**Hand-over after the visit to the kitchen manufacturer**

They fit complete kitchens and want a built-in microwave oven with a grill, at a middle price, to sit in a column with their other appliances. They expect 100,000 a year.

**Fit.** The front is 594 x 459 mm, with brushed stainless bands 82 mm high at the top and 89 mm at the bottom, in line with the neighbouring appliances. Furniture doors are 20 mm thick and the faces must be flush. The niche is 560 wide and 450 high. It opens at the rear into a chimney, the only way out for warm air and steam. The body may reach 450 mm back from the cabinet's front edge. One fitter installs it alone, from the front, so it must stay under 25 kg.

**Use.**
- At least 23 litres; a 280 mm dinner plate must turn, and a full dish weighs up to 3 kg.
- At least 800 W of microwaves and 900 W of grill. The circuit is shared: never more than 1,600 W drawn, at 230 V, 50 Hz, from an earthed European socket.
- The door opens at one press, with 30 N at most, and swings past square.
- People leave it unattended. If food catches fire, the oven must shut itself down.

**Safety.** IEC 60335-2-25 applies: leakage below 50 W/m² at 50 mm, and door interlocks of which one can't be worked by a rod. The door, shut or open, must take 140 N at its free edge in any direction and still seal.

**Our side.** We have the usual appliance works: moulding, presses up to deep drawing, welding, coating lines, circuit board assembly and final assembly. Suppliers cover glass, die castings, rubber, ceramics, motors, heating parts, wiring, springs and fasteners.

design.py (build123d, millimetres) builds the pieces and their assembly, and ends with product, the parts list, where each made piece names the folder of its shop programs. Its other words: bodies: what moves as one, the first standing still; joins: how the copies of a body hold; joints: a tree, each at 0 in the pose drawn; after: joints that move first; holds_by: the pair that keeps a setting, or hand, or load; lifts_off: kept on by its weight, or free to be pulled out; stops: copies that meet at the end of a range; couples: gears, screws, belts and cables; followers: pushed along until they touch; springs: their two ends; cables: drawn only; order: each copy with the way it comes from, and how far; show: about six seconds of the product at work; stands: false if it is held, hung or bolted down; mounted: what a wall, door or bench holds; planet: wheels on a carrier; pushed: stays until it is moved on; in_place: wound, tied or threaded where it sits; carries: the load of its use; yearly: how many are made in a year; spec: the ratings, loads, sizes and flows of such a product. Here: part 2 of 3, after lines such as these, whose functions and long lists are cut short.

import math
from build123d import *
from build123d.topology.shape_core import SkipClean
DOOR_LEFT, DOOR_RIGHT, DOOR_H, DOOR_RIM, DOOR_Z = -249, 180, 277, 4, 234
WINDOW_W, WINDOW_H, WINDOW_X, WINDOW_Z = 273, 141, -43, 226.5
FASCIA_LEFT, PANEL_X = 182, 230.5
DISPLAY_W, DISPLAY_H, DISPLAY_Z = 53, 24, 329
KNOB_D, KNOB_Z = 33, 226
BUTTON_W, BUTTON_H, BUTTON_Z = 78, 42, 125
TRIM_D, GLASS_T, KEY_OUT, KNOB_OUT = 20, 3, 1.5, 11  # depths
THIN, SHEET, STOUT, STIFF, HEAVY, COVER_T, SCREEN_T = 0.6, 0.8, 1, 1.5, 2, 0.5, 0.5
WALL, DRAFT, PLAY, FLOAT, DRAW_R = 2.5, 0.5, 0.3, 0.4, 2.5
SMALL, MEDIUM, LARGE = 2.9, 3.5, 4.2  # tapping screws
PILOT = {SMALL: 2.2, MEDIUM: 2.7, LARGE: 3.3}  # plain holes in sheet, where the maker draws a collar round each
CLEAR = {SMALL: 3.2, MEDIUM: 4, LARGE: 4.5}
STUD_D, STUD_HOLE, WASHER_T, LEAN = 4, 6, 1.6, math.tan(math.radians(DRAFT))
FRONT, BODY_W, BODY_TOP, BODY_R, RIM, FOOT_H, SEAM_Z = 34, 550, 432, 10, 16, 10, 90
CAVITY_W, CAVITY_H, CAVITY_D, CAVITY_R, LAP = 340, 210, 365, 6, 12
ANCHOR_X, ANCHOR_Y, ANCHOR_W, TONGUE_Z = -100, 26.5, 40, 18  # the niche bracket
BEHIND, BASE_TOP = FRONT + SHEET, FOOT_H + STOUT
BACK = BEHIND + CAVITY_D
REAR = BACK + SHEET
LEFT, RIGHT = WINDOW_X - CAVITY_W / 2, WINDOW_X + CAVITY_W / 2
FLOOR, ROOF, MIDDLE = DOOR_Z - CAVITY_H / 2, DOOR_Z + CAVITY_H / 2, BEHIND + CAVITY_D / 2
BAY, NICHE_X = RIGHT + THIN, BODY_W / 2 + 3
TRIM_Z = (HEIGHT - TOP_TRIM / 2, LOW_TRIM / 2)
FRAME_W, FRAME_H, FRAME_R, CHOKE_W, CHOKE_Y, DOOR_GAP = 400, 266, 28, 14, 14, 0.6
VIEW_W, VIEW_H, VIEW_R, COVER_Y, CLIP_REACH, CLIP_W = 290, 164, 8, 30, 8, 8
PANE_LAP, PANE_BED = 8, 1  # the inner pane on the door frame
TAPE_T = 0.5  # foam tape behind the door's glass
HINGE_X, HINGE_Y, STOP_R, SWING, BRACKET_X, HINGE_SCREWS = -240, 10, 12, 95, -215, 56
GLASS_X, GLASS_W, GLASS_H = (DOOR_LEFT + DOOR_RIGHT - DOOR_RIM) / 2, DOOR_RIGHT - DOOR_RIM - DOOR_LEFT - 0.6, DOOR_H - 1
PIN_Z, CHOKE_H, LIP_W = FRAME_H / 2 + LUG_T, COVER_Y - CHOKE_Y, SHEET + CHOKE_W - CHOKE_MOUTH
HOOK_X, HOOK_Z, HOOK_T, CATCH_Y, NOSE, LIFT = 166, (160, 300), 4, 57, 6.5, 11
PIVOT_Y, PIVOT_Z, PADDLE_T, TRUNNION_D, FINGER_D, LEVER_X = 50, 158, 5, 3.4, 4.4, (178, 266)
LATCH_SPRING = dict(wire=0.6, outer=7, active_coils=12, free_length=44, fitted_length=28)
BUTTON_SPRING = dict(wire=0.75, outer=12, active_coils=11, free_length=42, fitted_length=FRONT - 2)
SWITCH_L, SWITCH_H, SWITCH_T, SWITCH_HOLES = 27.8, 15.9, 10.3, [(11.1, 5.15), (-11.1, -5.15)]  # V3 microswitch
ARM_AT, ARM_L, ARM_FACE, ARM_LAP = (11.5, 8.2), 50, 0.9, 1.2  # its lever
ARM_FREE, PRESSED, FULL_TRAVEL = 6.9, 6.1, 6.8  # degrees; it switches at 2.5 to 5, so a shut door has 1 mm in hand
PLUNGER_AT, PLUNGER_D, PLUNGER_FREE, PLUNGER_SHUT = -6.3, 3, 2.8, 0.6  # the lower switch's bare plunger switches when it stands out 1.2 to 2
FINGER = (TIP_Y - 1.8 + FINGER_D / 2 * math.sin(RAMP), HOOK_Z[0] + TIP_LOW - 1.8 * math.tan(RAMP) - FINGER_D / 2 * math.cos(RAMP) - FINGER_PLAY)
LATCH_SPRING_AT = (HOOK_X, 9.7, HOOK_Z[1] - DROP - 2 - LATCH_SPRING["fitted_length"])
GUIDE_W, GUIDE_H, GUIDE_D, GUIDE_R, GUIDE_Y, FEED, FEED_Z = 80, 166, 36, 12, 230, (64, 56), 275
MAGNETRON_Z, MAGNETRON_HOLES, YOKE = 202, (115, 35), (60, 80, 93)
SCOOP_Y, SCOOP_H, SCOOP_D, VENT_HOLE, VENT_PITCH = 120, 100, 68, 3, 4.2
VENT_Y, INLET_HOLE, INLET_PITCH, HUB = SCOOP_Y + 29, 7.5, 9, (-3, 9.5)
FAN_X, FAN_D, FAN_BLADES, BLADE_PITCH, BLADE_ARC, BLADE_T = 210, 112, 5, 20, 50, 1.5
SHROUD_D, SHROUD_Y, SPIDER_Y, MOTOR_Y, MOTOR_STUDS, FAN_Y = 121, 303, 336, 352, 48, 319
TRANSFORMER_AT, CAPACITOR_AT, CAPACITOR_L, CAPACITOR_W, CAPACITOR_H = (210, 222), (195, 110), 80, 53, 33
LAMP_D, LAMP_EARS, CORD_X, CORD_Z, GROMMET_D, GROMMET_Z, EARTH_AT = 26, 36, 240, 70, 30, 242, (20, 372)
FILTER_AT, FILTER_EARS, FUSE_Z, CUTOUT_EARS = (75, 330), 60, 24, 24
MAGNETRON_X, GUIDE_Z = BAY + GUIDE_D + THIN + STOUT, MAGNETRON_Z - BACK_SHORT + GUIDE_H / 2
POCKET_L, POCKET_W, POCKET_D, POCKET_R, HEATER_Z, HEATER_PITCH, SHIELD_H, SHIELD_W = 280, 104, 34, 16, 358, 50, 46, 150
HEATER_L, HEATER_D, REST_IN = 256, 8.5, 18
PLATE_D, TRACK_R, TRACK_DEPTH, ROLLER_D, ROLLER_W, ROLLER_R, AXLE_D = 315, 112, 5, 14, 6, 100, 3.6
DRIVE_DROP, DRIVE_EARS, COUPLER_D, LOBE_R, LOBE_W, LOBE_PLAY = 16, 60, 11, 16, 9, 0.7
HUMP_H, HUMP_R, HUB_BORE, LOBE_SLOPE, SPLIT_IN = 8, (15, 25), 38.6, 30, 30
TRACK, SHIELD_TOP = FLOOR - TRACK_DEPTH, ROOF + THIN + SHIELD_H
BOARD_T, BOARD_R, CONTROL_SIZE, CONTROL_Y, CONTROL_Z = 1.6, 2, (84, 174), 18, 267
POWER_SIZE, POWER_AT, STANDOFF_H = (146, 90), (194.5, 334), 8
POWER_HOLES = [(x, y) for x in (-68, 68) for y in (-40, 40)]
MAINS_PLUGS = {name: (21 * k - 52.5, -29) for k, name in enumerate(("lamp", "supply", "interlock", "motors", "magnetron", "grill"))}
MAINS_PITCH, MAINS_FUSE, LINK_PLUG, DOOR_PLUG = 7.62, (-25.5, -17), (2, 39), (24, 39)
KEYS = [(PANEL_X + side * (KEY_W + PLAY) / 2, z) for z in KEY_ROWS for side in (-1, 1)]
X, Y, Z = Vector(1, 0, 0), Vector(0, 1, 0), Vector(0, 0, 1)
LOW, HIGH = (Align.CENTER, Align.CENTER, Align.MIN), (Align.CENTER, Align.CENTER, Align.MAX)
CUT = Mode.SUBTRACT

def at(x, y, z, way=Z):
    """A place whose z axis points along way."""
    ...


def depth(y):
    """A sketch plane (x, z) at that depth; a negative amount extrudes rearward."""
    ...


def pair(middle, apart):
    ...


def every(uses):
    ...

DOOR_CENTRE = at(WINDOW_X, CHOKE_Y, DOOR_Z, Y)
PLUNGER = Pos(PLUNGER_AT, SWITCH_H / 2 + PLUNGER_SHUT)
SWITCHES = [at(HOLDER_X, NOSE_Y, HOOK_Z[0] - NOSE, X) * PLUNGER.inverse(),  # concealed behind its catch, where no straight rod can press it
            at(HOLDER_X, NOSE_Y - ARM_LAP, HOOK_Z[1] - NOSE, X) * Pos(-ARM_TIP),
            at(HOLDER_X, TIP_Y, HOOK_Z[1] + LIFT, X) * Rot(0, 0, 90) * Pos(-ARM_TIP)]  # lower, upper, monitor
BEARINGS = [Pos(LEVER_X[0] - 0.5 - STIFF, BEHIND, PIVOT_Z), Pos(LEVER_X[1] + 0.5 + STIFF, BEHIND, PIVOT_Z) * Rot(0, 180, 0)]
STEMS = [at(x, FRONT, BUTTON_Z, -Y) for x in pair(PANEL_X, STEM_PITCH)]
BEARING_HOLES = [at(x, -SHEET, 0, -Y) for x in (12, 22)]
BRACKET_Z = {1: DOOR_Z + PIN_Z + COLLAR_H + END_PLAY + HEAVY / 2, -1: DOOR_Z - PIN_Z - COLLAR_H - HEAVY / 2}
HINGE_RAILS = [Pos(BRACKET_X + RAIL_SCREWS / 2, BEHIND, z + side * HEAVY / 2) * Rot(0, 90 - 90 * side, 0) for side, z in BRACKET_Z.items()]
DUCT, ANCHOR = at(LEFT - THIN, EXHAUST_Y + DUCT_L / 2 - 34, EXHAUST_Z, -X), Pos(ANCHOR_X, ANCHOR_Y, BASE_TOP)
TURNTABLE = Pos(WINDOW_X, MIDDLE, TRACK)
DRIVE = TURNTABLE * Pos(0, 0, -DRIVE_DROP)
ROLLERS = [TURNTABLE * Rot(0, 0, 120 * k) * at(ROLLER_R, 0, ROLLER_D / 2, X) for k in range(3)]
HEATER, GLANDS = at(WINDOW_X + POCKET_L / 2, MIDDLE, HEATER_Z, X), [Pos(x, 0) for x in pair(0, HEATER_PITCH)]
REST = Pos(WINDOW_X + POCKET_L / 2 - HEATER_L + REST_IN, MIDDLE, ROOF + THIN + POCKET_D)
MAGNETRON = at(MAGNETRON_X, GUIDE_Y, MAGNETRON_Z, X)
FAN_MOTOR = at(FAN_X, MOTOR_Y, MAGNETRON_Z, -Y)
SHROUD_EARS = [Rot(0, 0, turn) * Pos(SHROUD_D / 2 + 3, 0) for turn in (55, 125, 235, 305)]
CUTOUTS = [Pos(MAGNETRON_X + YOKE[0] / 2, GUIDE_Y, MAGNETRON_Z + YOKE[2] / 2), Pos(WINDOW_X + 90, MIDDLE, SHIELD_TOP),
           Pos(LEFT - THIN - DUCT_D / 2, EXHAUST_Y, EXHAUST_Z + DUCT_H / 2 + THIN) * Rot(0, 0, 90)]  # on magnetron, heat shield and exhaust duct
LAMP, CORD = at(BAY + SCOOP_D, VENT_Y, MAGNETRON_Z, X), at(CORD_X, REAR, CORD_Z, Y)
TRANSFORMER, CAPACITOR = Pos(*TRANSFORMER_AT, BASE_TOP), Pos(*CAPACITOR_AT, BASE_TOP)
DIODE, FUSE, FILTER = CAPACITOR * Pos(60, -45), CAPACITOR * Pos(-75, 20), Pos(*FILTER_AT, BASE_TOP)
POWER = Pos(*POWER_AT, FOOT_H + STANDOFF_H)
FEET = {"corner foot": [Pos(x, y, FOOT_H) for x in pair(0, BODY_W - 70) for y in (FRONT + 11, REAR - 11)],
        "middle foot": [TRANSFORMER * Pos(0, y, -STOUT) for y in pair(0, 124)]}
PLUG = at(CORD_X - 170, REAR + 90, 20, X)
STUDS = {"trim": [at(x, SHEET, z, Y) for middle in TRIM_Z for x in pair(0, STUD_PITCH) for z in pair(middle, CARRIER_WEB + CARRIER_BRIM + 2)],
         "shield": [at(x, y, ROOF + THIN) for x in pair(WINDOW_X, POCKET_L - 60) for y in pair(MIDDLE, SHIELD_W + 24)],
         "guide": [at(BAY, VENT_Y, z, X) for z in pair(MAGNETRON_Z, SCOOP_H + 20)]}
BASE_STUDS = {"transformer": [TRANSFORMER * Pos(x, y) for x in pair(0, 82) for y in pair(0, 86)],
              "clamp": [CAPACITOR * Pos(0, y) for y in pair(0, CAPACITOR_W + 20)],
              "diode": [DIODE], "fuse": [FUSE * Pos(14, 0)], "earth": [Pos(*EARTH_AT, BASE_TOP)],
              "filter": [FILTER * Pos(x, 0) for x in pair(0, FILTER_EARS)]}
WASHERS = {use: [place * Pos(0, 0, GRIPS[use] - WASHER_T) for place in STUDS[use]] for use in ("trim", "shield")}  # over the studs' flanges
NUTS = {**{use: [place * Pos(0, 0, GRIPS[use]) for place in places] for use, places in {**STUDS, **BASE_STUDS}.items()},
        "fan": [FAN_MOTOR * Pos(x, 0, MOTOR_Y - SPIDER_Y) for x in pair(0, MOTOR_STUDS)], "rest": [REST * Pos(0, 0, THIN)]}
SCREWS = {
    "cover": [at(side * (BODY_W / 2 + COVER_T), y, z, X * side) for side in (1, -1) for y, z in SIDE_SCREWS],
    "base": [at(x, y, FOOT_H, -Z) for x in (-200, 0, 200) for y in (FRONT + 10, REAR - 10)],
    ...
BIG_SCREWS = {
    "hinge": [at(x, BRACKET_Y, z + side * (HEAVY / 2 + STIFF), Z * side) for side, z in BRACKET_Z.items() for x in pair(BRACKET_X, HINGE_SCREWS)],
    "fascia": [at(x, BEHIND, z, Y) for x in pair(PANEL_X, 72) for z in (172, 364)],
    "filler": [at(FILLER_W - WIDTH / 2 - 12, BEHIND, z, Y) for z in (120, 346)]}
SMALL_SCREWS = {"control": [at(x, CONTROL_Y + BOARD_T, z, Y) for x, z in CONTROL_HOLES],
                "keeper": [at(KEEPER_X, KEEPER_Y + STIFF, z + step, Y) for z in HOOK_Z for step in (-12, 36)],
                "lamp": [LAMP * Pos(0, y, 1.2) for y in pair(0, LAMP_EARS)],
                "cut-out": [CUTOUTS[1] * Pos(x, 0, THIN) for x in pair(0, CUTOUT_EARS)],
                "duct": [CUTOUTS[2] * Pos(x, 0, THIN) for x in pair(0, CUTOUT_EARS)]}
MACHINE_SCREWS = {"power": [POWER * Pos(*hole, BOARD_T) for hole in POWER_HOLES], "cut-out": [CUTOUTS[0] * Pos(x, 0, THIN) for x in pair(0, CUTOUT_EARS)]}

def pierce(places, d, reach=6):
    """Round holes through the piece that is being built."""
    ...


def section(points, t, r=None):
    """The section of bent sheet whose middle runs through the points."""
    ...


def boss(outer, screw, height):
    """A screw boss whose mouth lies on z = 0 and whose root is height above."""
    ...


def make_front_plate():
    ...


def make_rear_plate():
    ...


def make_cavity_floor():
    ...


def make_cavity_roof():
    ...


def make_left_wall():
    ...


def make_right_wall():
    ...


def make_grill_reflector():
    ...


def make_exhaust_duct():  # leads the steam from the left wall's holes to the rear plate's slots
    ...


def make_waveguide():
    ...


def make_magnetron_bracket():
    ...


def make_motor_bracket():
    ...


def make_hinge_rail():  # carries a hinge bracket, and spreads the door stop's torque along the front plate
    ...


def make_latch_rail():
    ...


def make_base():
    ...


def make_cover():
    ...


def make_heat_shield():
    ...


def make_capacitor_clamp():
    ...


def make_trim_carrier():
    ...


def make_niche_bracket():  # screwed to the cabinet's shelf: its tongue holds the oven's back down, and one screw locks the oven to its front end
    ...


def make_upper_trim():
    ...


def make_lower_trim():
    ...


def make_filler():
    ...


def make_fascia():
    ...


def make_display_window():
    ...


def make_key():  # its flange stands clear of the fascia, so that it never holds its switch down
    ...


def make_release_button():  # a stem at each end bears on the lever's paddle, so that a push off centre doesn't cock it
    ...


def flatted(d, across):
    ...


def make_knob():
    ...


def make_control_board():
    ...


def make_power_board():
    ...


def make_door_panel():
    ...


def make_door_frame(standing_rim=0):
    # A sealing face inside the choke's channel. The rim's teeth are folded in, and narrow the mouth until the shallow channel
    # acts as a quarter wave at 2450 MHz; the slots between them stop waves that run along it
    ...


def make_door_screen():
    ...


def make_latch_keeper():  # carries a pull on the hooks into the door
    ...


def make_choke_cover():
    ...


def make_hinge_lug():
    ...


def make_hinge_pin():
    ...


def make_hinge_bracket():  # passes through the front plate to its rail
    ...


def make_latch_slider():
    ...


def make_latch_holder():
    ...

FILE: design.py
def make_release_lever():
    (tip, lift), (left, right) = FINGER, LEVER_X
    with BuildPart() as lever:
        with BuildSketch(Plane.YZ.offset(left)) as crank:
            Polygon((PIVOT_Y - 4, PIVOT_Z + 4), (PIVOT_Y - 4, BUTTON_Z - 4), (PIVOT_Y + 4, BUTTON_Z - 4), (tip + 6, lift - 1), (tip + 3, lift + 5), align=None)
            fillet(crank.vertices(), 2.5)
        extrude(amount=3)
        with BuildSketch(Plane.YZ.offset(left + 3)), Locations((PIVOT_Y, (PIVOT_Z + BUTTON_Z) / 2)):  # paddle
            SlotCenterToCenter(PIVOT_Z - BUTTON_Z, PADDLE_T, rotation=90)
        extrude(amount=right - left - 3, taper=DRAFT)
        with BuildSketch(Plane.YZ.offset(left)), Locations(FINGER):
            Circle(FINGER_D / 2 + (left - HOOK_X - HOOK_T / 2) * LEAN)
        extrude(amount=HOOK_X - 3 - left, taper=DRAFT)
        with Locations(at(left, PIVOT_Y, PIVOT_Z, -X), at(right, PIVOT_Y, PIVOT_Z, X)):
            Cylinder(TRUNNION_D / 2, 3, align=LOW)
    return lever.part


def make_lever_bearing():
    middle, reach = STIFF / 2, PIVOT_Y - BEHIND
    with BuildPart() as bearing:
        with BuildSketch():
            add(section([(middle, reach + 5.5), (middle, middle), (28, middle)], STIFF))
        extrude(amount=6, both=True)
        pierce([at(0, reach, 0, X)], TRUNNION_D + PLAY)
        pierce(BEARING_HOLES, PILOT[MEDIUM])
    return bearing.part


def coil(spring):
    with BuildPart() as tube:
        with BuildSketch():
            Circle(spring["outer"] / 2)
            Circle(spring["outer"] / 2 - spring["wire"], mode=CUT)
        extrude(amount=spring["fitted_length"])
    return tube.part


def make_latch_spring():
    return coil(LATCH_SPRING)


def make_button_spring():
    return coil(BUTTON_SPRING)


# Cooling
def scoop(inset):
    with BuildPart() as form:
        with BuildSketch(Plane.YZ.offset(BAY)), Locations((SCOOP_Y + 100, MAGNETRON_Z)):
            RectangleRounded(200 - 2 * inset, SCOOP_H - 2 * inset, 8 - inset)
        extrude(amount=SCOOP_D - inset, taper=1)
        fillet(form.edges().group_by(Axis.X)[-1], 3.5 - inset)
    return form.part


def make_air_guide():  # leads half of the magnetron's air past the lamp into the cavity
    back = GUIDE_Y - YOKE[1] / 2 - 1
    with BuildPart() as guide:
        add(scoop(0))
        add(scoop(2), mode=CUT)
        with BuildSketch(Plane.XY.offset(MAGNETRON_Z)):  # open toward the magnetron, and clear of the waveguide's flange
            Polygon((BAY, back - 16), (BAY + 14, back), (BAY + SCOOP_D, back), (BAY + SCOOP_D, BACK), (BAY, BACK), align=None)
        extrude(amount=SCOOP_H, both=True, mode=CUT)
        with Locations(*STUDS["guide"]):
            Box(24, 22, 2, align=LOW)
        pierce(STUDS["guide"], STUD_HOLE)
        with Locations(*[LAMP * Pos(0, y, -9) for y in pair(0, LAMP_EARS)]):
            add(boss(5.8, SMALL, 7))
        pierce(SMALL_SCREWS["lamp"], 2.45, 11)  # wider pilots, for glass-filled plastic
        pierce([LAMP], LAMP_D + 2 * PLAY)
    return guide.part


def lead_notch():
    with BuildPart() as notch:
        with BuildSketch(), Locations((0, -SHROUD_D / 2)):
            Rectangle(30, 10)
        extrude(amount=16, taper=5)
    return notch.part


def make_fan_shroud():
    r = SHROUD_D / 2
    mouth, spider, seat = BACK - SHROUD_Y, BACK - SPIDER_Y, BACK - MOTOR_Y
    waist = r - 3.2
    with BuildPart() as shroud:
        for x in pair(0, MOTOR_STUDS):  # ribs and posts that carry the motor
            for size, middle in (((2.4, 2 * r), x), ((r - abs(x), 2.4), math.copysign((r + abs(x)) / 2, x))):
                with BuildSketch(Plane.XY.offset(spider)), Locations((middle, 0)):
                    Rectangle(*size)
                extrude(amount=seat - spider + 3, taper=DRAFT)
            with Locations((x, 0, seat)):
                Cone(4.6, 4.8, spider - seat, align=LOW)
        Cylinder(r - 1.5, mouth, align=LOW, mode=Mode.INTERSECT)
        with BuildSketch(Plane.XZ):
            Polygon((r - 2.2, 0), (r, 0), (r - mouth * LEAN, mouth), (waist + (mouth - spider) * LEAN, mouth), (waist, spider), align=None)
        revolve(axis=Axis.Z)
        with Locations(*SHROUD_EARS):
            Cone(3.8, 3.6, 10, align=LOW)
            Cone(PILOT[MEDIUM] / 2 + 0.05, PILOT[MEDIUM] / 2 - 0.05, 10, align=LOW, mode=CUT)
        with Locations(*[(x, 0, seat) for x in pair(0, MOTOR_STUDS)]):
            Cone(2.4, 2.2, spider - seat, align=LOW, mode=CUT)
        add(lead_notch(), mode=CUT)
    return shroud.part


def blade_sector(reach):
    half = reach * math.tan(math.radians(BLADE_ARC / 2))
    with BuildPart() as sector:
        with BuildSketch():
            Polygon((0, 0), (reach, -half), (reach, half), align=None)
        extrude(amount=FAN_D / 2, both=True)
    return sector.part

def make_fan_rotor():
    back, front = HUB
    with BuildPart() as blade:
        Box(FAN_D, FAN_D, BLADE_T, rotation=(BLADE_PITCH, 0, 0))
        add(blade_sector(FAN_D), mode=Mode.INTERSECT)
        Cylinder(FAN_D / 2, FAN_D, mode=Mode.INTERSECT)
    with BuildPart() as rotor:
        with PolarLocations(0, FAN_BLADES):
            add(blade.part)
        with Locations(Pos(), Rot(180, 0, 0)):
            Cone(13, 12.9, 3, align=LOW)
        with Locations((0, 0, 1)):
            Cone(11.1, 10.9, 4, align=HIGH, mode=CUT)
        with Locations((0, 0, back)):
            Cone(4.8, 4.6, front - back, align=LOW)
        with BuildSketch(Plane.XY.offset(back)):
            add(flatted(5.06, 4.56))  # slides on the motor's 5 mm shaft with its flat at 4.5
        extrude(amount=front - back, mode=CUT)
        with Locations((0, 0, front)):
            Cone(2.55, 2.7, 4, align=HIGH, mode=CUT)
    return rotor.part


# Turntable
def lobes():
    with BuildSketch() as trefoil:
        with PolarLocations(LOBE_R / 2 - LOBE_W / 4, 3):
            SlotOverall(LOBE_R + LOBE_W / 2, LOBE_W)
        Circle(COUPLER_D / 2 + 2)
    return trefoil.sketch


def make_coupler():
    shaft_end, neck = 15 - DRIVE_DROP, ROLLER_D - 0.5 - LOBE_PLAY  # the steel shaft ends below the cavity
    with BuildPart() as coupler:
        with BuildSketch(Plane.XY.offset(neck)):
            add(lobes())
        extrude(amount=3.5, taper=LOBE_SLOPE)  # sloped flanks lead the plate on
        with BuildSketch(Plane.XY.offset(neck)):
            Circle(COUPLER_D / 2)
        extrude(amount=shaft_end - 9 - neck, taper=DRAFT)
        with BuildSketch(Plane.XY.offset(neck + 3.5)):
            Circle(3.5)
        extrude(amount=shaft_end - neck - 1.5, taper=DRAFT, mode=CUT)
        with BuildSketch(Plane.XY.offset(shaft_end)):
            add(flatted(7.1, 5.6))  # slides on the motor's 7 mm shaft with its flat at 5.5
        extrude(amount=-9, mode=CUT)
        with Locations((0, 0, shaft_end - 5.5)):
            Cone(3.7, 3.57, 3.5, align=HIGH, mode=CUT)
    return coupler.part


def make_roller_carrier():
    shoulder, barb = pair(ROLLER_R, ROLLER_W + 2 * PLAY)
    with BuildPart() as arm:
        with Locations((shoulder / 2, 0)):
            Box(shoulder, 8, AXLE_D + 0.4)
        with BuildSketch():
            Polygon((shoulder, 0), (barb + 3, 0), (barb + 3, AXLE_D / 2 - 0.4), (barb + 0.5, AXLE_D / 2 + 0.45), (barb, AXLE_D / 2 + 0.45),
                    (barb, AXLE_D / 2), (shoulder, AXLE_D / 2), align=None)
        revolve(axis=Axis.X)
        with BuildSketch(Plane.XZ):  # the barb stands out only the way that its prongs give
            Polygon((0, 0), (barb + 3, 0), (barb + 3, 1), (barb, 1), (barb, AXLE_D), (0, AXLE_D), align=None)
            mirror(about=Plane.XZ)
        extrude(amount=4, both=True, mode=Mode.INTERSECT)
        with Locations((ROLLER_R, 0)):
            Box(2 * SPLIT_IN, 1.2, 2 * AXLE_D, mode=CUT)  # the split that lets the barb give runs far into the arm
    with BuildPart() as carrier:
        with PolarLocations(0, 3):
            add(arm.part)
        Cylinder(HUB_BORE / 2 + 6, AXLE_D + 0.4)
        pierce([Pos()], HUB_BORE)  # runs round the hump, and lifts off over the coupler
    return carrier.part


def make_roller():
    with BuildPart() as roller:
        Cylinder(ROLLER_D / 2, ROLLER_W)
        chamfer(roller.edges().filter_by(GeomType.CIRCLE), 1.2)
        with BuildSketch(Plane.XY.offset(-ROLLER_W / 2)):
            Circle(AXLE_D / 2 + 0.15)
        extrude(amount=ROLLER_W, mode=CUT)
    return roller.part


# Bought parts, by their outsides
def make_door_glass():
    with BuildPart() as glass:
        with Locations((GLASS_X, GLASS_T / 2, DOOR_Z)):
            Box(GLASS_W, GLASS_T, GLASS_H)
        chamfer(glass.edges().group_by(Axis.Y)[0], 0.5)
    return glass.part


def make_glass_tape():
    with BuildPart() as tape:
        with BuildSketch(depth(GLASS_T)):
            with Locations((GLASS_X, DOOR_Z)):
                Rectangle(GLASS_W, GLASS_H)
            with Locations((WINDOW_X, WINDOW_Z)):
                Rectangle(WINDOW_W, WINDOW_H, mode=CUT)
        extrude(amount=-TAPE_T)
    return tape.part


def make_inner_pane():  # faces the grill, and keeps steam and fat out of the screen and the door
    with BuildPart() as pane:
        with BuildSketch():
            RectangleRounded(VIEW_W + 2 * PANE_LAP, VIEW_H + 2 * PANE_LAP, VIEW_R + PANE_LAP)
        extrude(amount=GLASS_T)
        chamfer(pane.edges().group_by(Axis.Z)[-1], 0.5)
    return pane.part


def make_pane_sealant():  # an elastic bed of neutral-cure silicone, which bonds the inner pane and keeps it off the steel
    with BuildPart() as bed:
        with BuildSketch():
            RectangleRounded(VIEW_W + 2 * PANE_LAP, VIEW_H + 2 * PANE_LAP, VIEW_R + PANE_LAP)
            RectangleRounded(VIEW_W, VIEW_H, VIEW_R, mode=CUT)
        extrude(amount=PANE_BED)
    return bed.part


def make_glass_plate():
    r = PLATE_D / 2
    with BuildPart() as plate:
        with BuildSketch(Plane.XZ):
            add(section([(0, 2.5), (r - 18, 2.5), (r - 1.5, 16)], 5, 10))
        revolve(axis=Axis.Z)
        with BuildSketch():
            add(lobes())
        extrude(amount=3, taper=LOBE_SLOPE, mode=CUT)
    return plate.part


def make_mica():
    with BuildPart() as mica:
        with BuildSketch():
            RectangleRounded(FEED[0] + 24, FEED[1] + 24, 5)
        extrude(amount=0.4)
    return mica.part


def make_seam_sealant():  # fills the gutter and the corners round the floor or the roof
    with BuildPart() as bead:
        with BuildSketch(Plane.XY.offset(-0.5)):
            Rectangle(CAVITY_W, CAVITY_D)
            RectangleRounded(CAVITY_W - 8, CAVITY_D - 8, CAVITY_R - 4, mode=CUT)
        extrude(amount=2.3)
        with BuildPart(mode=CUT) as panel:
            with BuildSketch():
                RectangleRounded(CAVITY_W, CAVITY_D, CAVITY_R)
            extrude(amount=LAP)
            fillet(panel.edges().group_by(Axis.Z)[0], DRAW_R + THIN)
    return bead.part


def make_element_rest():  # a ceramic hook, on which the element's bend slides as it grows by 3
    drop = REST.position.Z - HEATER_Z + HEATER_D / 2
    with BuildPart() as rest:
        with BuildSketch(Plane.XZ):
            Polygon((-REST_IN - 4, -drop), (-REST_IN - 4, -drop - 5), (5, -drop - 5), (5, 0), (-5, 0), (-5, -drop), align=None)
        extrude(amount=6, both=True)
        Cylinder(STUD_D / 2, 7, align=LOW)
    return rest.part


def tabs(places, wide=6.3):
    """Push-on terminals, 8 long."""
    with Locations(*places):
        Box(0.8, wide, 8, align=LOW)


MAGNETRON_TABS = [at(x, -53, YOKE[0] + 20, -Y) for x in (-6, 6)]


def make_magnetron():
    deep, wide, tall = YOKE
    with BuildPart() as tube:
        Box(wide, tall, deep, align=LOW)
        with Locations(*[(0, 0, deep / 2 + 6 * k) for k in range(-3, 4)]):
            Box(wide, tall - 6, 5, mode=CUT)  # air passes between the fins
        Cylinder(20, deep, align=LOW)
        Box(MAGNETRON_HOLES[0] + 12, MAGNETRON_HOLES[1] + 14, 1.5, align=LOW)
        Cylinder(7.5, 30, align=HIGH)  # antenna
        with BuildSketch(Plane.XY.offset(deep)):  # filter box
            RectangleRounded(70, 70, 8)
        extrude(amount=40)
        with Locations((0, -44, deep + 20)):
            Box(26, 18, 16)
        tabs(MAGNETRON_TABS)
        pierce([MAGNETRON.inverse() * place for place in SCREWS["magnetron"]], 4.5)
        pierce([MAGNETRON.inverse() * place for place in MACHINE_SCREWS["cut-out"]], 3, 8)
    return tube.part


TRANSFORMER_TABS = {"live": at(-12, 57, 30, Y), "neutral": at(12, 57, 30, Y), "high": at(20, -57, 68, -Y),
                    "filament 1": at(-18, -57, 68, -Y), "filament 2": at(0, -57, 68, -Y)}


def make_transformer():
    with BuildPart() as transformer:
        Box(96, 100, HEAVY, align=LOW)
        Box(96, 70, 86, align=LOW)
        for z in (30, 62):  # primary and secondary windings
            with BuildSketch(Plane.XY.offset(z)):
                RectangleRounded(62, 114, 8)
            extrude(amount=13, both=True)
        tabs(TRANSFORMER_TABS.values())
        pierce([TRANSFORMER.inverse() * place for place in BASE_STUDS["transformer"]], 5)
    return transformer.part


CAPACITOR_TABS = [at(CAPACITOR_L / 2 + 3, y, CAPACITOR_H / 2, X) for y in (-16, -9, 9, 16)]


def make_capacitor():
    with BuildPart() as can:
        with BuildSketch(Plane.YZ), Locations((0, CAPACITOR_H / 2)):
            SlotOverall(CAPACITOR_W, CAPACITOR_H)
        extrude(amount=CAPACITOR_L / 2, both=True)
        with Locations(*[at(CAPACITOR_L / 2, y, CAPACITOR_H / 2, X) for y in (-12.5, 12.5)]):
            Cylinder(7, 3, align=LOW)
        tabs(CAPACITOR_TABS, 4.8)
    return can.part


DIODE_TAB = Pos(0, 10.5, 34)


def make_diode():
    with BuildPart() as diode:
        with BuildSketch(), Locations((0, 4)):
            SlotOverall(16, 8, rotation=90)
        extrude(amount=STOUT)
        with Locations((0, 10.5, 0)):
            Box(3, 1.2, 12, align=LOW)
        with Locations((0, 10.5, 12)):
            Box(7, 7, 22, align=LOW)
        tabs([DIODE_TAB], 4.8)
        pierce([Pos()], 4.3)
    return diode.part


FUSE_TABS = [at(0, 35 * side, FUSE_Z, Y * side) for side in (-1, 1)]


def make_fuse():
    with BuildPart() as holder:
        with Locations((0, 0, FUSE_Z)):
            Box(14, 70, 18)
        fillet(holder.edges().filter_by(Axis.Y), 4)
        Box(5, 30, FUSE_Z, align=LOW)  # its pedestal keeps the terminals off the base
        with Locations((10, 0)):
            Box(20, 12, 2, align=LOW)
        tabs(FUSE_TABS, 4.8)
        pierce([Pos(14, 0)], 4.3, 2)
    return holder.part


FILTER_TABS = {side: [at(x, 25 * side, 16, Y * side) for x in pair(0, 16)] for side in (1, -1)}  # line, load


def make_filter():
    with BuildPart() as can:
        with BuildSketch():
            RectangleRounded(44, 50, 3)
        extrude(amount=29)
        with BuildSketch():
            SlotOverall(FILTER_EARS + 12, 12)
        extrude(amount=STOUT)
        tabs(every(FILTER_TABS))
        pierce([Pos(x, 0) for x in pair(0, FILTER_EARS)], 4.5)
    return can.part


HEATER_TABS = [gland * Pos(0, 0, 12) for gland in GLANDS]


def make_heater():
    r, leg = HEATER_PITCH / 2, HEATER_L - (HEATER_PITCH + HEATER_D) / 2
    with BuildPart() as heater:
        with BuildSketch(Plane.XY.offset(-leg)), Locations((r, 0)):
            Circle(HEATER_D / 2)
        revolve(axis=Axis((0, 0, -leg), Y), revolution_arc=180)
        with Locations(*GLANDS):
            Cylinder(HEATER_D / 2, leg, align=HIGH)
            Cylinder(8, 2, align=HIGH)
            Cylinder(5, 8, align=LOW)  # M10 x 1 gland
            Cylinder(3.5, 12, align=LOW)
        tabs(HEATER_TABS)
    return heater.part


def washer(bore, outer, t):
    with BuildPart() as ring:
        Cylinder(outer / 2, t, align=LOW)
        pierce([Pos()], bore)
    return ring.part


CUTOUT_TABS = [Pos(x, 0, 12) for x in (-6, 6)]


def make_cutout():
    with BuildPart() as cutout:
        with BuildSketch():
            SlotOverall(32, 10)
            Circle(9)
        extrude(amount=THIN)
        Cylinder(7.5, 12, align=LOW)
        tabs(CUTOUT_TABS)
        pierce([Pos(x, 0) for x in pair(0, CUTOUT_EARS)], 3.4)
    return cutout.part


LAMP_TABS = [Pos(x, 0, 10) for x in (-6, 6)]


def make_lamp():
    with BuildPart() as lamp:
        with Locations((0, 0, -8)):
            Cylinder(LAMP_D / 2, 18, align=LOW)
        with BuildSketch():
            SlotOverall(LAMP_EARS + 10, 10, rotation=90)
        extrude(amount=1.2)
        tabs(LAMP_TABS, 4.8)
        pierce([Pos(0, y) for y in pair(0, LAMP_EARS)], CLEAR[SMALL])
    return lamp.part


def make_lamp_glass():
    with BuildPart() as glass:
        with Locations((0, 0, -8)):
            Cylinder(12.5, 40, align=HIGH)
        fillet(glass.edges().group_by(Axis.Z)[0], 10)
    return glass.part


SWITCH_TABS = {"common": at(9, -SWITCH_H / 2, SWITCH_T / 2, -Y), "closed": at(-SWITCH_L / 2, 4.5, SWITCH_T / 2, -X), "open": at(-SWITCH_L / 2, -1.5, SWITCH_T / 2, -X)}
ARM_PIN = Pos(*ARM_AT, SWITCH_T / 2)


def make_switch(contact, lever=True):  # two terminals: common, and normally open or normally closed
    with BuildPart() as body:
        with BuildSketch():
            RectangleRounded(SWITCH_L, SWITCH_H, 1)
            with Locations(*SWITCH_HOLES):
                Circle(1.55, mode=CUT)
        extrude(amount=SWITCH_T)
        if lever:
            with Locations(*[(*ARM_AT, z) for z in (1.2, SWITCH_T - 1.2)]):
                Box(3, 2, 2.4)  # ears for the lever's pin
            pierce([ARM_PIN], 1.6, SWITCH_T / 2 - 1)
        pierce([at(PLUNGER_AT, SWITCH_H / 2, SWITCH_T / 2, Y)], PLUNGER_D + (1 if lever else 0.1))
        tabs([SWITCH_TABS["common"], SWITCH_TABS[contact]], 4.8)
    return body.part


def make_switch_plunger():
    with BuildPart() as plunger, Locations(PLUNGER * at(0, 0, SWITCH_T / 2, -Y)):
        Cylinder(PLUNGER_D / 2, 6, align=LOW)
    return plunger.part


def make_switch_lever():
    with BuildPart() as lever:
        Cylinder(0.7, SWITCH_T - 2.2)
        with Locations((-ARM_L / 2, ARM_FACE - 0.25)):
            Box(ARM_L, 0.5, 4.4)
        with Locations(at(-17.8, ARM_FACE - 0.5, 0, -Y)):
            Cylinder(1.5, 4, align=LOW)  # plunger
    return ARM_PIN * Rot(0, 0, PRESSED - ARM_FREE) * lever.part


DRIVE_TABS = [at(x, -28.5, -12, -Y) for x in (-4, 4)]


def make_drive_motor():
    with BuildPart() as motor:
        Cylinder(24.5, 19, align=HIGH)
        with BuildSketch():
            SlotOverall(DRIVE_EARS + 9, 9)
        extrude(amount=-1)
        Cylinder(6, 1.5, align=LOW)
        with Locations((0, -24, -12)):
            Box(14, 9, 10)
        tabs(DRIVE_TABS, 4.8)
        pierce([Pos(x, 0) for x in pair(0, DRIVE_EARS)], 4.2)
        pierce([Pos()], 7.1, 8)
    return motor.part


def flatted_shaft(d, across, start, end, flat=10):
    with BuildPart() as shaft:
        with Locations((0, 0, start)):
            Cylinder(d / 2, end - start - flat, align=LOW)
        with BuildSketch(Plane.XY.offset(end)):
            add(flatted(d, across))
        extrude(amount=-flat)
    return shaft.part


def make_drive_shaft():
    return flatted_shaft(7, 5.5, -7.5, 15)


FAN_TABS = [at(x, -36, -25, -Z) for x in (-9, 9)]


def make_fan_motor():
    with BuildPart() as motor:
        with Locations((0, -10, -8)):
            Box(61, 64, 12)
        with BuildSketch(Plane.YZ), Locations((-36, -8)):  # coil
            RectangleRounded(34, 34, 5)
        extrude(amount=17.4, both=True)
        with Locations((0, 0, -8)):  # bearing brackets
            Box(59, 13, 16)
            Box(36, 13, 30)
            Cylinder(8, 44)
        with Locations(*[(x, 0) for x in pair(0, MOTOR_STUDS)]):
            Cylinder(2, 25, align=LOW)
        tabs(FAN_TABS)
        pierce([Pos()], 5.08, 28)
    return motor.part


def make_fan_shaft():
    seat, groove = (MOTOR_Y - FAN_Y + z for z in HUB)
    with BuildPart() as shaft:
        add(flatted_shaft(5, 4.5, -27.5, 46, 46 - seat))
        with BuildSketch(Plane.XY.offset(groove + 0.1)):  # for a DIN 6799 clip of 4
            Circle(3)
            Circle(2, mode=CUT)
        extrude(amount=0.75, mode=CUT)
    return shaft.part


def make_fan_clip():
    with BuildPart() as ring:
        with BuildSketch():
            Circle(4.5)
            Circle(2, mode=CUT)
            with Locations((3, 0)):
                Rectangle(6, 3.3, mode=CUT)
        extrude(amount=0.7)
    return ring.part


def make_encoder():
    with BuildPart() as body:
        Box(12, 12, 6.5, align=LOW)
        Cylinder(3.5, 13.5, align=LOW)
        pierce([Pos(0, 0, 14)], 6.1, 10)
    return body.part


def make_encoder_shaft():
    return flatted_shaft(6, 4.5, 4.1, 26.5)


def make_key_switch():
    with BuildPart() as body:
        Box(6, 6, 3.5, align=LOW)
        Box(9, 5.2, 0.3, align=LOW)
        pierce([Pos(0, 0, 3.5)], 3.7, 1.05)
    return body.part


def make_key_switch_button():
    with BuildPart() as button, Locations((0, 0, 5)):
        Cylinder(1.75, 2.3, align=HIGH)
    return button.part


def make_display():
    with BuildPart() as display:
        Box(50.3, 19, 8, align=LOW)
    return display.part


def make_foot():
    with BuildPart() as foot:
        Cone(8.5, 10, FOOT_H, align=HIGH)
        pierce([Pos()], 4.3)
        pierce([Pos(0, 0, -FOOT_H)], 9, FOOT_H - 2.8)
    return foot.part


def make_grommet():
    with BuildPart() as grommet:
        with Locations((0, 0, 1), (0, 0, -SHEET - 1)):
            Cylinder(GROMMET_D / 2 + 3, 2)
        Cylinder(GROMMET_D / 2, SHEET, align=HIGH)
        pierce([Pos()], GROMMET_D - 6)  # passes the link cable's plug, 22.3 x 5.7
    return grommet.part


def make_cord_bush():
    with BuildPart() as bush:
        Cylinder(6.9, SHEET + 0.1, align=HIGH)
        with Locations((0, 0, -SHEET - 0.1)):
            Cone(6.1, 7.5, 10, align=HIGH)
        Box(20, 12.4, 30, mode=Mode.INTERSECT)
        Cylinder(8.5, 7.2, align=LOW)
        pierce([Pos()], 8, 12)
    return bush.part


def make_plug():  # CEE 7/7
    with BuildPart() as plug:
        Cylinder(18.4, 17.5, align=LOW)
        with Locations((0, 0, 17.5)):
            Cone(20, 9, 20.5, align=LOW)
            Cylinder(6, 44.5, align=LOW)
        with GridLocations(19, 0, 2, 1):
            Cylinder(2.4, 19, align=HIGH)
    return plug.part


def make_earth_terminal():
    with BuildPart() as ring:
        with BuildSketch(), Locations((3, 0)):
            SlotOverall(14.5, 8.5)
        extrude(amount=STOUT)
        with Locations(at(8, 0, 2.5, X)):
            Cylinder(2.4, 10, align=LOW)
        pierce([Pos()], 4.3)
    return ring.part


def screw(d, long, head, tall, tip):
    with BuildPart() as pan_head:
        Cylinder(head / 2, tall, align=LOW)
        fillet(pan_head.edges().group_by(Axis.Z)[-1], tall / 2)
        Cylinder(d / 2, long - tip, align=HIGH)
        with Locations((0, 0, tip - long)):
            Cone(d / 2 - tip / 2, d / 2, tip, align=HIGH)
        with Locations((0, 0, tall)), PolarLocations(0, 2, angular_range=180):
            Box(head / 2, d / 5, tall, mode=CUT)
    return pan_head.part


def nut(d, flats, tall, flange=0):
    with BuildPart() as hexagon:
        with BuildSketch():
            RegularPolygon(flats / 2, 6, major_radius=False)
        extrude(amount=tall)
        if flange:
            Cylinder(flange / 2, 1, align=LOW)
        pierce([Pos()], d)
    return hexagon.part


def make_stud():
    with BuildPart() as stud:
        Cylinder(2.75, 1, align=LOW)
        Cylinder(2, 8, align=LOW)
    return stud.part


def make_clinch_stud():
    with BuildPart() as stud:
        Cylinder(STUD_D / 2, 10, align=LOW)
    return stud.part


def make_standoff():
    with BuildPart() as standoff:
        Cylinder(2.1, STANDOFF_H, align=LOW)
        pierce([Pos()], 3, STANDOFF_H)
    return standoff.part


if __name__ == "__main__":
    medium, large, small = screw(MEDIUM, 9.5, 6.6, 2.9, 2.8), screw(LARGE, 13, 8, 3.5, 3.3), screw(SMALL, 9.5, 5.5, 2.4, 2.3)
    machine_screw, flange_nut, gland_nut, stud = screw(3, 6, 5.6, 2.4, 0.4), nut(4, 7, 4.6, 10), nut(10, 16, 5), make_stud()
    carrier, key, lug, pin, bearing = make_trim_carrier(), make_key(), make_hinge_lug(), make_hinge_pin(), make_lever_bearing()
    screen, pane = at(WINDOW_X, FRONT - DOOR_GAP - SHEET, DOOR_Z, -Y), at(WINDOW_X, FRONT - DOOR_GAP, DOOR_Z, Y)
    encoder = at(PANEL_X, CONTROL_Y, KNOB_Z, -Y)
    assembly = Compound(children=[
        make_front_plate(),  # Front plate-1
        make_rear_plate(),  # Rear plate-1
        TURNTABLE * make_cavity_floor(),  # Cavity floor-1
        Pos(WINDOW_X, MIDDLE, ROOF) * make_cavity_roof(),  # Cavity roof-1
        make_left_wall(),  # Left wall-1
        make_right_wall(),  # Right wall-1
        Pos(WINDOW_X, MIDDLE, ROOF + THIN) * make_grill_reflector(),  # Grill reflector-1
        DUCT * make_exhaust_duct(),  # Exhaust duct-1
        at(BAY, GUIDE_Y, GUIDE_Z, X) * make_waveguide(),  # Waveguide-1
        MAGNETRON * make_magnetron_bracket(),  # Magnetron bracket-1

        DRIVE * make_motor_bracket(),  # Motor bracket-1
        make_latch_rail(),  # Latch rail-1
        *[place * make_hinge_rail() for place in HINGE_RAILS],  # Hinge rail
        make_base(),  # Base-1
        make_cover(),  # Cover-1
        Pos(ANCHOR_X, 0) * make_niche_bracket(),  # Niche bracket-1
        make_heat_shield(),  # Heat shield-1
        CAPACITOR * make_capacitor_clamp(),  # Capacitor clamp-1
        *[Pos(0, 0, z) * carrier for z in TRIM_Z],  # Trim carrier
        Pos(0, 0, TRIM_Z[0]) * make_upper_trim(),  # Upper trim-1
        Pos(0, 0, TRIM_Z[1]) * make_lower_trim(),  # Lower trim-1
        make_filler(),  # Filler-1
        make_fascia(),  # Fascia-1
        Pos(PANEL_X, 0, DISPLAY_Z) * make_display_window(),  # Display window-1
        *[Pos(x, 0, z) * key for x, z in KEYS],  # Key
        Pos(PANEL_X, 0, KNOB_Z) * make_knob(),  # Knob-1
        Pos(PANEL_X, 0, BUTTON_Z) * make_release_button(),  # Release button-1
        *[place * make_button_spring() for place in STEMS],  # Button spring
        at(PANEL_X, CONTROL_Y + BOARD_T, CONTROL_Z, -Y) * make_control_board(),  # Control board-1
        POWER * make_power_board(),  # Power board-1
        make_door_panel(),  # Door panel-1
        make_glass_tape(),  # Glass tape-1
        make_door_glass(),  # Door glass-1
        DOOR_CENTRE * make_door_frame(),  # Door frame-1
        screen * make_door_screen(),  # Door screen-1
        pane * make_pane_sealant(),  # Pane sealant-1
        pane * Pos(0, 0, PANE_BED) * make_inner_pane(),  # Inner pane-1
        make_choke_cover(),  # Choke cover-1
        *[Pos(HINGE_X, HINGE_Y, z) * lug for z in (DOOR_Z + FRAME_H / 2, DOOR_Z - PIN_Z)],  # Hinge lug
        *[at(HINGE_X, y, DOOR_Z + side * PIN_Z, Z * side) * pin for side in (1, -1) for y in (HINGE_Y, HINGE_Y + STOP_R)],  # Hinge pin
        *[Pos(0, 0, z) * make_hinge_bracket() for z in BRACKET_Z.values()],  # Hinge bracket
        Pos(HOOK_X, 0, 0) * make_latch_slider(),  # Latch slider-1
        Pos(LATCH_SPRING_AT) * make_latch_spring(),  # Latch spring-1
        make_latch_keeper(),  # Latch keeper-1
        make_latch_holder(),  # Latch holder-1
        make_release_lever(),  # Release lever-1
        *[place * bearing for place in BEARINGS],  # Lever bearing
        make_air_guide(),  # Air guide-1
        at(FAN_X, BACK, MAGNETRON_Z, -Y) * make_fan_shroud(),  # Fan shroud-1
        at(FAN_X, FAN_Y, MAGNETRON_Z, -Y) * make_fan_rotor(),  # Fan rotor-1
        TURNTABLE * make_coupler(),  # Coupler-1
        TURNTABLE * Pos(0, 0, ROLLER_D / 2) * make_roller_carrier(),  # Roller carrier-1
        *[place * make_roller() for place in ROLLERS],  # Roller
        TURNTABLE * Pos(0, 0, ROLLER_D) * make_glass_plate(),  # Glass plate-1
        at(RIGHT, GUIDE_Y, FEED_Z, -X) * make_mica(),  # Waveguide cover-1
        *[at(WINDOW_X, MIDDLE, z, way) * make_seam_sealant() for z, way in ((FLOOR, -Z), (ROOF, Z))],  # Seam sealant
        FILTER * make_filter(),  # Mains filter-1
        MAGNETRON * make_magnetron(),  # Magnetron-1
        TRANSFORMER * make_transformer(),  # Transformer-1
        CAPACITOR * make_capacitor(),  # Capacitor-1
        DIODE * make_diode(),  # Diode-1
        FUSE * make_fuse(),  # High-voltage fuse-1
        HEATER * make_heater(),  # Grill element-1
        *[HEATER * gland * Pos(0, 0, THIN) * washer(10.5, 18, 0.9) for gland in GLANDS],  # Toothed washer
        *[HEATER * gland * Pos(0, 0, THIN + 0.9) * gland_nut for gland in GLANDS],  # Gland nut
        REST * make_element_rest(),  # Element rest-1
        CUTOUTS[0] * make_cutout(),  # Thermal cut-out-1
        CUTOUTS[1] * make_cutout(),  # Grill cut-out-1
        CUTOUTS[2] * make_cutout(),  # Cavity cut-out-1
        LAMP * make_lamp(),  # Oven lamp-1
        LAMP * make_lamp_glass(),  # Oven lamp glass-1
        SWITCHES[0] * make_switch("open", lever=False),  # Concealed switch-1
        SWITCHES[0] * make_switch_plunger(),  # Concealed switch plunger-1
        SWITCHES[1] * make_switch("open"),  # Door switch-1
        SWITCHES[1] * make_switch_lever(),  # Door switch lever-1
        SWITCHES[2] * make_switch("closed"),  # Monitor switch-1
        SWITCHES[2] * make_switch_lever(),  # Monitor switch lever-1
        DRIVE * make_drive_motor(),  # Turntable motor-1
        DRIVE * make_drive_shaft(),  # Turntable shaft-1
        FAN_MOTOR * make_fan_motor(),  # Fan motor-1
        FAN_MOTOR * make_fan_shaft(),  # Fan shaft-1
        at(FAN_X, FAN_Y - HUB[1] - 0.1, MAGNETRON_Z, -Y) * make_fan_clip(),  # Fan clip-1
        encoder * make_encoder(),  # Encoder-1
        encoder * make_encoder_shaft(),  # Encoder shaft-1
        *[at(x, CONTROL_Y, z, -Y) * make_key_switch() for x, z in KEYS],  # Key switch
        *[at(x, CONTROL_Y, z, -Y) * make_key_switch_button() for x, z in KEYS],  # Key switch button
        at(PANEL_X, CONTROL_Y, DISPLAY_Z, -Y) * make_display(),  # LED display-1
        *[place * make_foot() for place in every(FEET)],  # Foot
        at(PANEL_X, FRONT, GROMMET_Z, -Y) * make_grommet(),  # Grommet-1
        CORD * make_cord_bush(),  # Cord bush-1
        PLUG * make_plug(),  # Mains plug-1
        BASE_STUDS["earth"][0] * make_earth_terminal(),  # Earth terminal-1
        *[POWER * Pos(*hole, -STANDOFF_H) * make_standoff() for hole in POWER_HOLES],  # Standoff
        *[place * machine_screw for place in every(MACHINE_SCREWS)],  # Machine screw
        *[place * stud for place in every(STUDS)],  # Stud
        *[place * Pos(0, 0, -STOUT) * make_clinch_stud() for place in every(BASE_STUDS)],  # Clinch stud
        *[place * washer(6.4, 12, WASHER_T) for place in every(WASHERS)],  # Washer
        *[place * flange_nut for place in every(NUTS)],  # Nut
        *[place * medium for place in every(SCREWS)],  # Screw
        *[place * large for place in every(BIG_SCREWS)],  # Big screw
        *[place * small for place in every(SMALL_SCREWS)],  # Small screw
    ])


def copies(name, count, first=1):
    return [f"{name}-{k}" for k in range(first, first + count)]


def numbered(name, uses):
    """The copies of one fastener, by their use."""
    names = iter(copies(name, len(every(uses))))
    return {use: [next(names) for _ in places] for use, places in uses.items()}


def made(material, finish, *names):
    return {name: {"folder": name.lower().replace(" ", "_"), "material": material, "finish": finish} for name in names}


def bought(what, material, finish, grams, *threads):
    return {"bought": what, "material": material, "finish": finish, "grams": grams,
            "threads": [dict(zip(("male", "d", "pitch", "from", "to"), thread)) for thread in threads]}


def put(what, way=None, travel=60):
    names = [name if name[0] == "@" or name[-1].isdigit() else name + "-1" for name in ([what] if isinstance(what, str) else what)]
    return {"put": names, **({"path": way} if isinstance(way, list) else {"from": way, "travel": travel} if way else {})}


def group(name, *steps):
    return {"group": name, "steps": list(steps)}


def wire(colour, *places, d=2.4):
    """A lead through points; a Location among them is a push-on terminal, which it meets end on."""
    points = [(p * Pos(0, 0, 8)).position if isinstance(p, Location) else Vector(p) for p in places]
    ways = [points[min(k + 1, len(points) - 1)] - points[max(k - 1, 0)] for k in range(len(points))]
    for k, sign in ((0, 1), (-1, -1)):
        if isinstance(places[k], Location):
            ways[k] = sign * places[k].z_axis.direction
    return {"d": d, "finish": colour + " plastic", "through": [["frame", p, way.normalized()] for p, way in zip(points, ways)]}


def header(place, pole=0, pitch=0):
    """One pole of a plug on the power board."""
    return POWER * Pos(pair(place[0], pitch)[pole], place[1], BOARD_T - 8)


def mains(plug, pole):
    return header(MAINS_PLUGS[plug], pole, MAINS_PITCH)

def harness():
    lower, upper, monitor = ({name: place * tab for name, tab in SWITCH_TABS.items()} for place in SWITCHES)
    winding = {name: TRANSFORMER * tab for name, tab in TRANSFORMER_TABS.items()}
    cathode, can, fuse = ([place * tab for tab in found] for place, found in ((MAGNETRON, MAGNETRON_TABS), (CAPACITOR, CAPACITOR_TABS), (FUSE, FUSE_TABS)))
    tube_cutout, grill_cutout, cavity_cutout = ([place * tab for tab in CUTOUT_TABS] for place in CUTOUTS)
    line, load = ([FILTER * tab for tab in found] for found in FILTER_TABS.values())
    cores = (CORD * Pos(0, 0, -12)).position
    leads = [
        # supply
        wire("black", PLUG * Pos(0, 0, 54), (CORD_X - 30, REAR + 85, 25), (CORD_X, REAR + 55, CORD_Z - 8), (CORD_X, REAR + 25, CORD_Z), (CORD_X, REAR + 10, CORD_Z),
             CORD * Pos(0, 0, -20), d=8),
        wire("green", cores, (225, 376, 92), (130, 390, 84), (80, 388, 56), (56, 374, 18), BASE_STUDS["earth"][0] * at(10, 0, 2.5, X)),
        # the cavity's cut-out lies in the live core ahead of the power board, so a fire stops everything, the fan too; its leads are silicone-insulated
        wire("brown", load[0], (50, 282, 32), (-100, 282, 44), (-222, 284, 84), (-236, 288, 220), (-236, 292, 345), (-236, 320, 376), cavity_cutout[0]),
        wire("brown", cavity_cutout[1], (-240, 326, 386), (-242, 286, 350), (-242, 282, 220), (-226, 278, 82), (-100, 276, 50), (60, 272, 54), (118, 286, 66),
             (156, 303, 64), mains("supply", 0)),
        wire("blue", load[1], (85, 280, 36), (122, 286, 70), (160, 303, 68), mains("supply", 1)),
        # the fuse feeds the upper door switch; the monitor lies across what this feeds
        wire("brown", mains("interlock", 0), (172, 298, 72), (146, 280, 110), (148, 128, 106), (184, 110, 112), (188, 108, 170), (182, 106, 238), upper["common"]),
        wire("red", upper["open"], (170, 64, 280), (184, 68, 266), (192, 98, 220), (192, 100, 120), (152, 122, 102), (150, 280, 104), (184, 300, 74), mains("interlock", 1)),
        wire("red", upper["open"], (172, 65, 282), (184, 74, 292), (184, 104, 340), (172, 112, 357), monitor["common"]),
        wire("blue", monitor["closed"], (169, 82, 316), (184, 96, 314), (176, 200, 345), (150, 286, 320), (149, 290, 130), (212, 298, 66), winding["neutral"]),
        # the magnetron's and the grill's cut-outs lie each in its own heater's line, so the fan runs on when one opens;
        # their leads, and the grill element's, are insulated with glass-braided silicone for 200 C
        wire("orange", mains("magnetron", 0), (205, 297, 96), (146, 296, 124), (146, 296, 280), (182, 262, 300), tube_cutout[0]),
        wire("orange", tube_cutout[1], (198, 236, 300), (176, 272, 306), (142, 290, 280), (142, 290, 124), (190, 298, 70), winding["live"]),
        wire("blue", mains("magnetron", 1), (winding["neutral"] * Pos(0, 0, 20)).position + 8 * Z, winding["neutral"]),
        wire("orange", mains("grill", 0), (205, 297, 104), (138, 294, 136), (138, 294, 330), (130, 262, 400), (72, MIDDLE, 422), grill_cutout[1]),
        wire("orange", grill_cutout[0], (50, 204, 423), (110, 194, 406), (138, 192, 374), HEATER * HEATER_TABS[0]),
        wire("blue", mains("grill", 1), (209, 297, 108), (142, 294, 140), (142, 294, 330), (140, 246, HEATER_Z), HEATER * HEATER_TABS[1]),
        # the concealed switch feeds the coils of all relays but the lamp's; its flag terminals are pushed on before the holder goes in
        wire("yellow", lower["common"], (163, 82, 113), (138, 124, 96), (138, 330, 70), (215, 372, 50), header(DOOR_PLUG, 0, 2.5), d=1.5),
        wire("yellow", lower["open"], (166, 39, 137), (167, 43, 120), (158, 82, 106), (141, 122, 96), (141, 330, 72), (218, 374, 52), header(DOOR_PLUG, 1, 2.5), d=1.5),
        wire("grey", header(LINK_PLUG), (186, 366, 58), (144, 325, 84), (144, 110, 84), (205, 88, 130), (PANEL_X, 72, 226), (PANEL_X, FRONT + 10, GROMMET_Z),
             at(PANEL_X, CONTROL_Y + BOARD_T - 8, GROMMET_Z, Y), d=5),
        # voltage doubler; winding, diode and anode return through the chassis
        wire("white", winding["high"], (222, 146, 78), (150, 152, 70), (126, 190, 46), fuse[1], d=3),
        wire("white", fuse[0], (124, 70, 44), (190, 100, 66), (260, 126, 48), can[3], d=3),
        wire("white", can[0], (262, 92, 36), (262, 80, 66), DIODE * DIODE_TAB, d=3),
        wire("white", can[1], (266, 106, 40), (260, 170, 104), (247, 218, 122), cathode[0], d=3),
        wire("red", winding["filament 1"], (196, 146, 92), (226, 180, 116), (244, 220, 124), cathode[0], d=3),
        wire("red", winding["filament 2"], (214, 148, 90), (232, 186, 110), (244, 232, 122), cathode[1], d=3)]
    for pole, colour in enumerate(("brown", "blue")):
        side, motors = Vector(4 * pole, 0, 4 * pole), mains("motors", pole)
        leads += [wire(colour, cores, side + (212, 378, 68), side + (130, 384, 60), (67 + 16 * pole, 382, 36), line[pole]),
                  wire(colour, motors, side + (208, 330, 80), side + (208, 390, 112), side + (208, 393, 146), FAN_MOTOR * FAN_TABS[pole]),
                  wire(colour, motors, side + (190, 299, 84), side + (130, 290, 92), side + (20, 170, 92), side + (-36, 162, 96), DRIVE * DRIVE_TABS[pole]),
                  wire(colour, mains("lamp", pole), side + (148, 292, 100), side + (176, 262, 118), side + (176, 168, 128), side + (232, 147, 160), LAMP * LAMP_TABS[pole])]
    return leads


screws, big, little = numbered("Screw", SCREWS), numbered("Big screw", BIG_SCREWS), numbered("Small screw", SMALL_SCREWS)
studs, nuts, machine = numbered("Stud", STUDS), numbered("Nut", NUTS), numbered("Machine screw", MACHINE_SCREWS)
washers, clinched = numbered("Washer", WASHERS), copies("Clinch stud", len(every(BASE_STUDS)))
switches = [("Concealed switch-1", "Concealed switch plunger-1"), ("Door switch-1", "Door switch lever-1"), ("Monitor switch-1", "Monitor switch lever-1")]
DOOR_SWITCH, MONITOR = (f"lever microswitch V3, long lever 50 mm, normally {contact}, 16 A 250 V, 0.7 N" for contact in ("open", "closed"))
CONCEALED = "microswitch V3, pin plunger, normally open, 16 A 250 V, 1 N"
DRIVE_MOTOR = "turntable gear motor, synchronous, 230 V 4 W, 5 rpm, with tabs"
BLOWER_MOTOR = "fan motor, shaded pole, 230 V 20 W, 2500 rpm, impedance protected, shaft with flat and clip groove"
ENCODER, TACT = "rotary encoder with 20 detents and a flatted 6 mm shaft", "tactile switch 6 x 6 x 5, surface mount, 2.6 N"
OVEN_LAMP = "microwave oven lamp 230 V 20 W, bulb 25 mm on a flanged base with two tabs"
BLACK, AXIS = "#272727 plastic", (WINDOW_X, MIDDLE, TRACK)

product = {
    "name": "Built-in microwave oven with grill",
    "yearly": 100000,
    "pieces": {
        **made("steel DC01", "black paint", "Front plate"),
        **made("steel DC01", "grey paint", "Rear plate", "Cavity floor", "Cavity roof", "Left wall", "Right wall", "Exhaust duct", "Waveguide",
               "Magnetron bracket", "Motor bracket", "Latch rail", "Hinge rail"),
        **made("stainless steel 304", "stainless steel", "Grill reflector"),
        **made("steel DC01", "#8c8c8a paint", "Door screen"),
        **made("steel DC01", "black paint", "Door frame", "Hinge bracket"),
        **made("structural steel S355", "black paint", "Hinge lug"),
        **made("cold-heading steel C10C", "black paint", "Hinge pin"),
        **made("galvanised steel DX51D", "zinc steel", "Base", "Cover", "Heat shield", "Capacitor clamp", "Trim carrier", "Lever bearing", "Latch keeper", "Niche bracket"),
        **made("stainless steel 430", "brushed stainless steel", "Upper trim", "Lower trim"),
        **made("ABS V0", BLACK, "Fascia", "Filler", "Key", "Knob", "Release button"),
        **made("PC-ABS", BLACK, "Door panel"),
        **made("PC", "#6c6b69 plastic", "Display window"),  # smoked, and the digits shine through it
        **made("PP", BLACK, "Choke cover"),
        **made("acetal (POM)", BLACK, "Latch slider"),
        **made("PBT-GF30 V0", "white plastic", "Latch holder", "Air guide"),
        **made("PA6-GF30", "white plastic", "Release lever"),
        **made("PP V0", "white plastic", "Fan shroud", "Fan rotor"),
        **made("PPS-GF40", "#8a7a60 plastic", "Coupler", "Roller carrier", "Roller"),
        **made("spring steel", "steel", "Latch spring", "Button spring"),
        **made("FR4", "green", "Control board", "Power board"),
        "Door glass": bought("toughened glass 3 mm, edges ground", "glass", "clear", 880),
        "Glass tape": bought("double-sided acrylic foam tape 0.5 mm, black, 120 C", "foam", BLACK, 9),
        "Inner pane": bought("toughened glass 3 mm, edges ground", "glass", "clear", 410),
        "Pane sealant": bought("bead of food-grade silicone sealant, 300 C", "silicone", "grey plastic", 8),
        "Glass plate": bought("pressed glass turntable plate 315 mm", "glass", "clear", 950),
        "Waveguide cover": bought("mica sheet 0.4 mm", "mica", "#b9ad94 paint", 6),
        "Seam sealant": bought("bead of food-grade silicone sealant, 300 C", "silicone", "grey plastic", 8),
        "Mains filter": bought("mains filter 250 V 10 A in an earthed can: common-mode choke, X and Y capacitors, varistor", "steel", "tin", 70),
        "Magnetron": bought("magnetron 2450 MHz, 900 W, 4.2 kV, filament 3.3 V", "steel", "zinc steel", 850,
                            *[(False, 3, 0.5, (0, YOKE[2] / 2, z), (0, YOKE[2] / 2 - 3, z)) for z in pair(YOKE[0] / 2, CUTOUT_EARS)]),
        "Transformer": bought("high-voltage transformer 230 V 1400 W, 2100 V and 3.3 V, insulation class H, 180 C", "electrical steel", "grey steel", 4200),
        "Capacitor": bought("high-voltage capacitor 1 uF 2100 V AC with bleed resistor", "aluminium", "aluminium", 160),
        "Diode": bought("high-voltage diode 12 kV 0.35 A with earth lug", "epoxy", "black plastic", 6),
        "High-voltage fuse": bought("high-voltage fuse 5 kV 0.8 A in its holder, on a pedestal", "pa6", "white plastic", 15),
        "Grill element": bought("sheathed grill element 230 V 1000 W, hairpin 50 x 256, M10 glands", "stainless steel", "dark grey steel", 160,
                                *[(True, 10, 1, gland.position, gland.position + 8 * Z) for gland in GLANDS]),
        "Thermal cut-out": bought("bimetal disc thermal cut-out, 150 C, opens when hot, 10 A", "phenolic", "black plastic", 6),
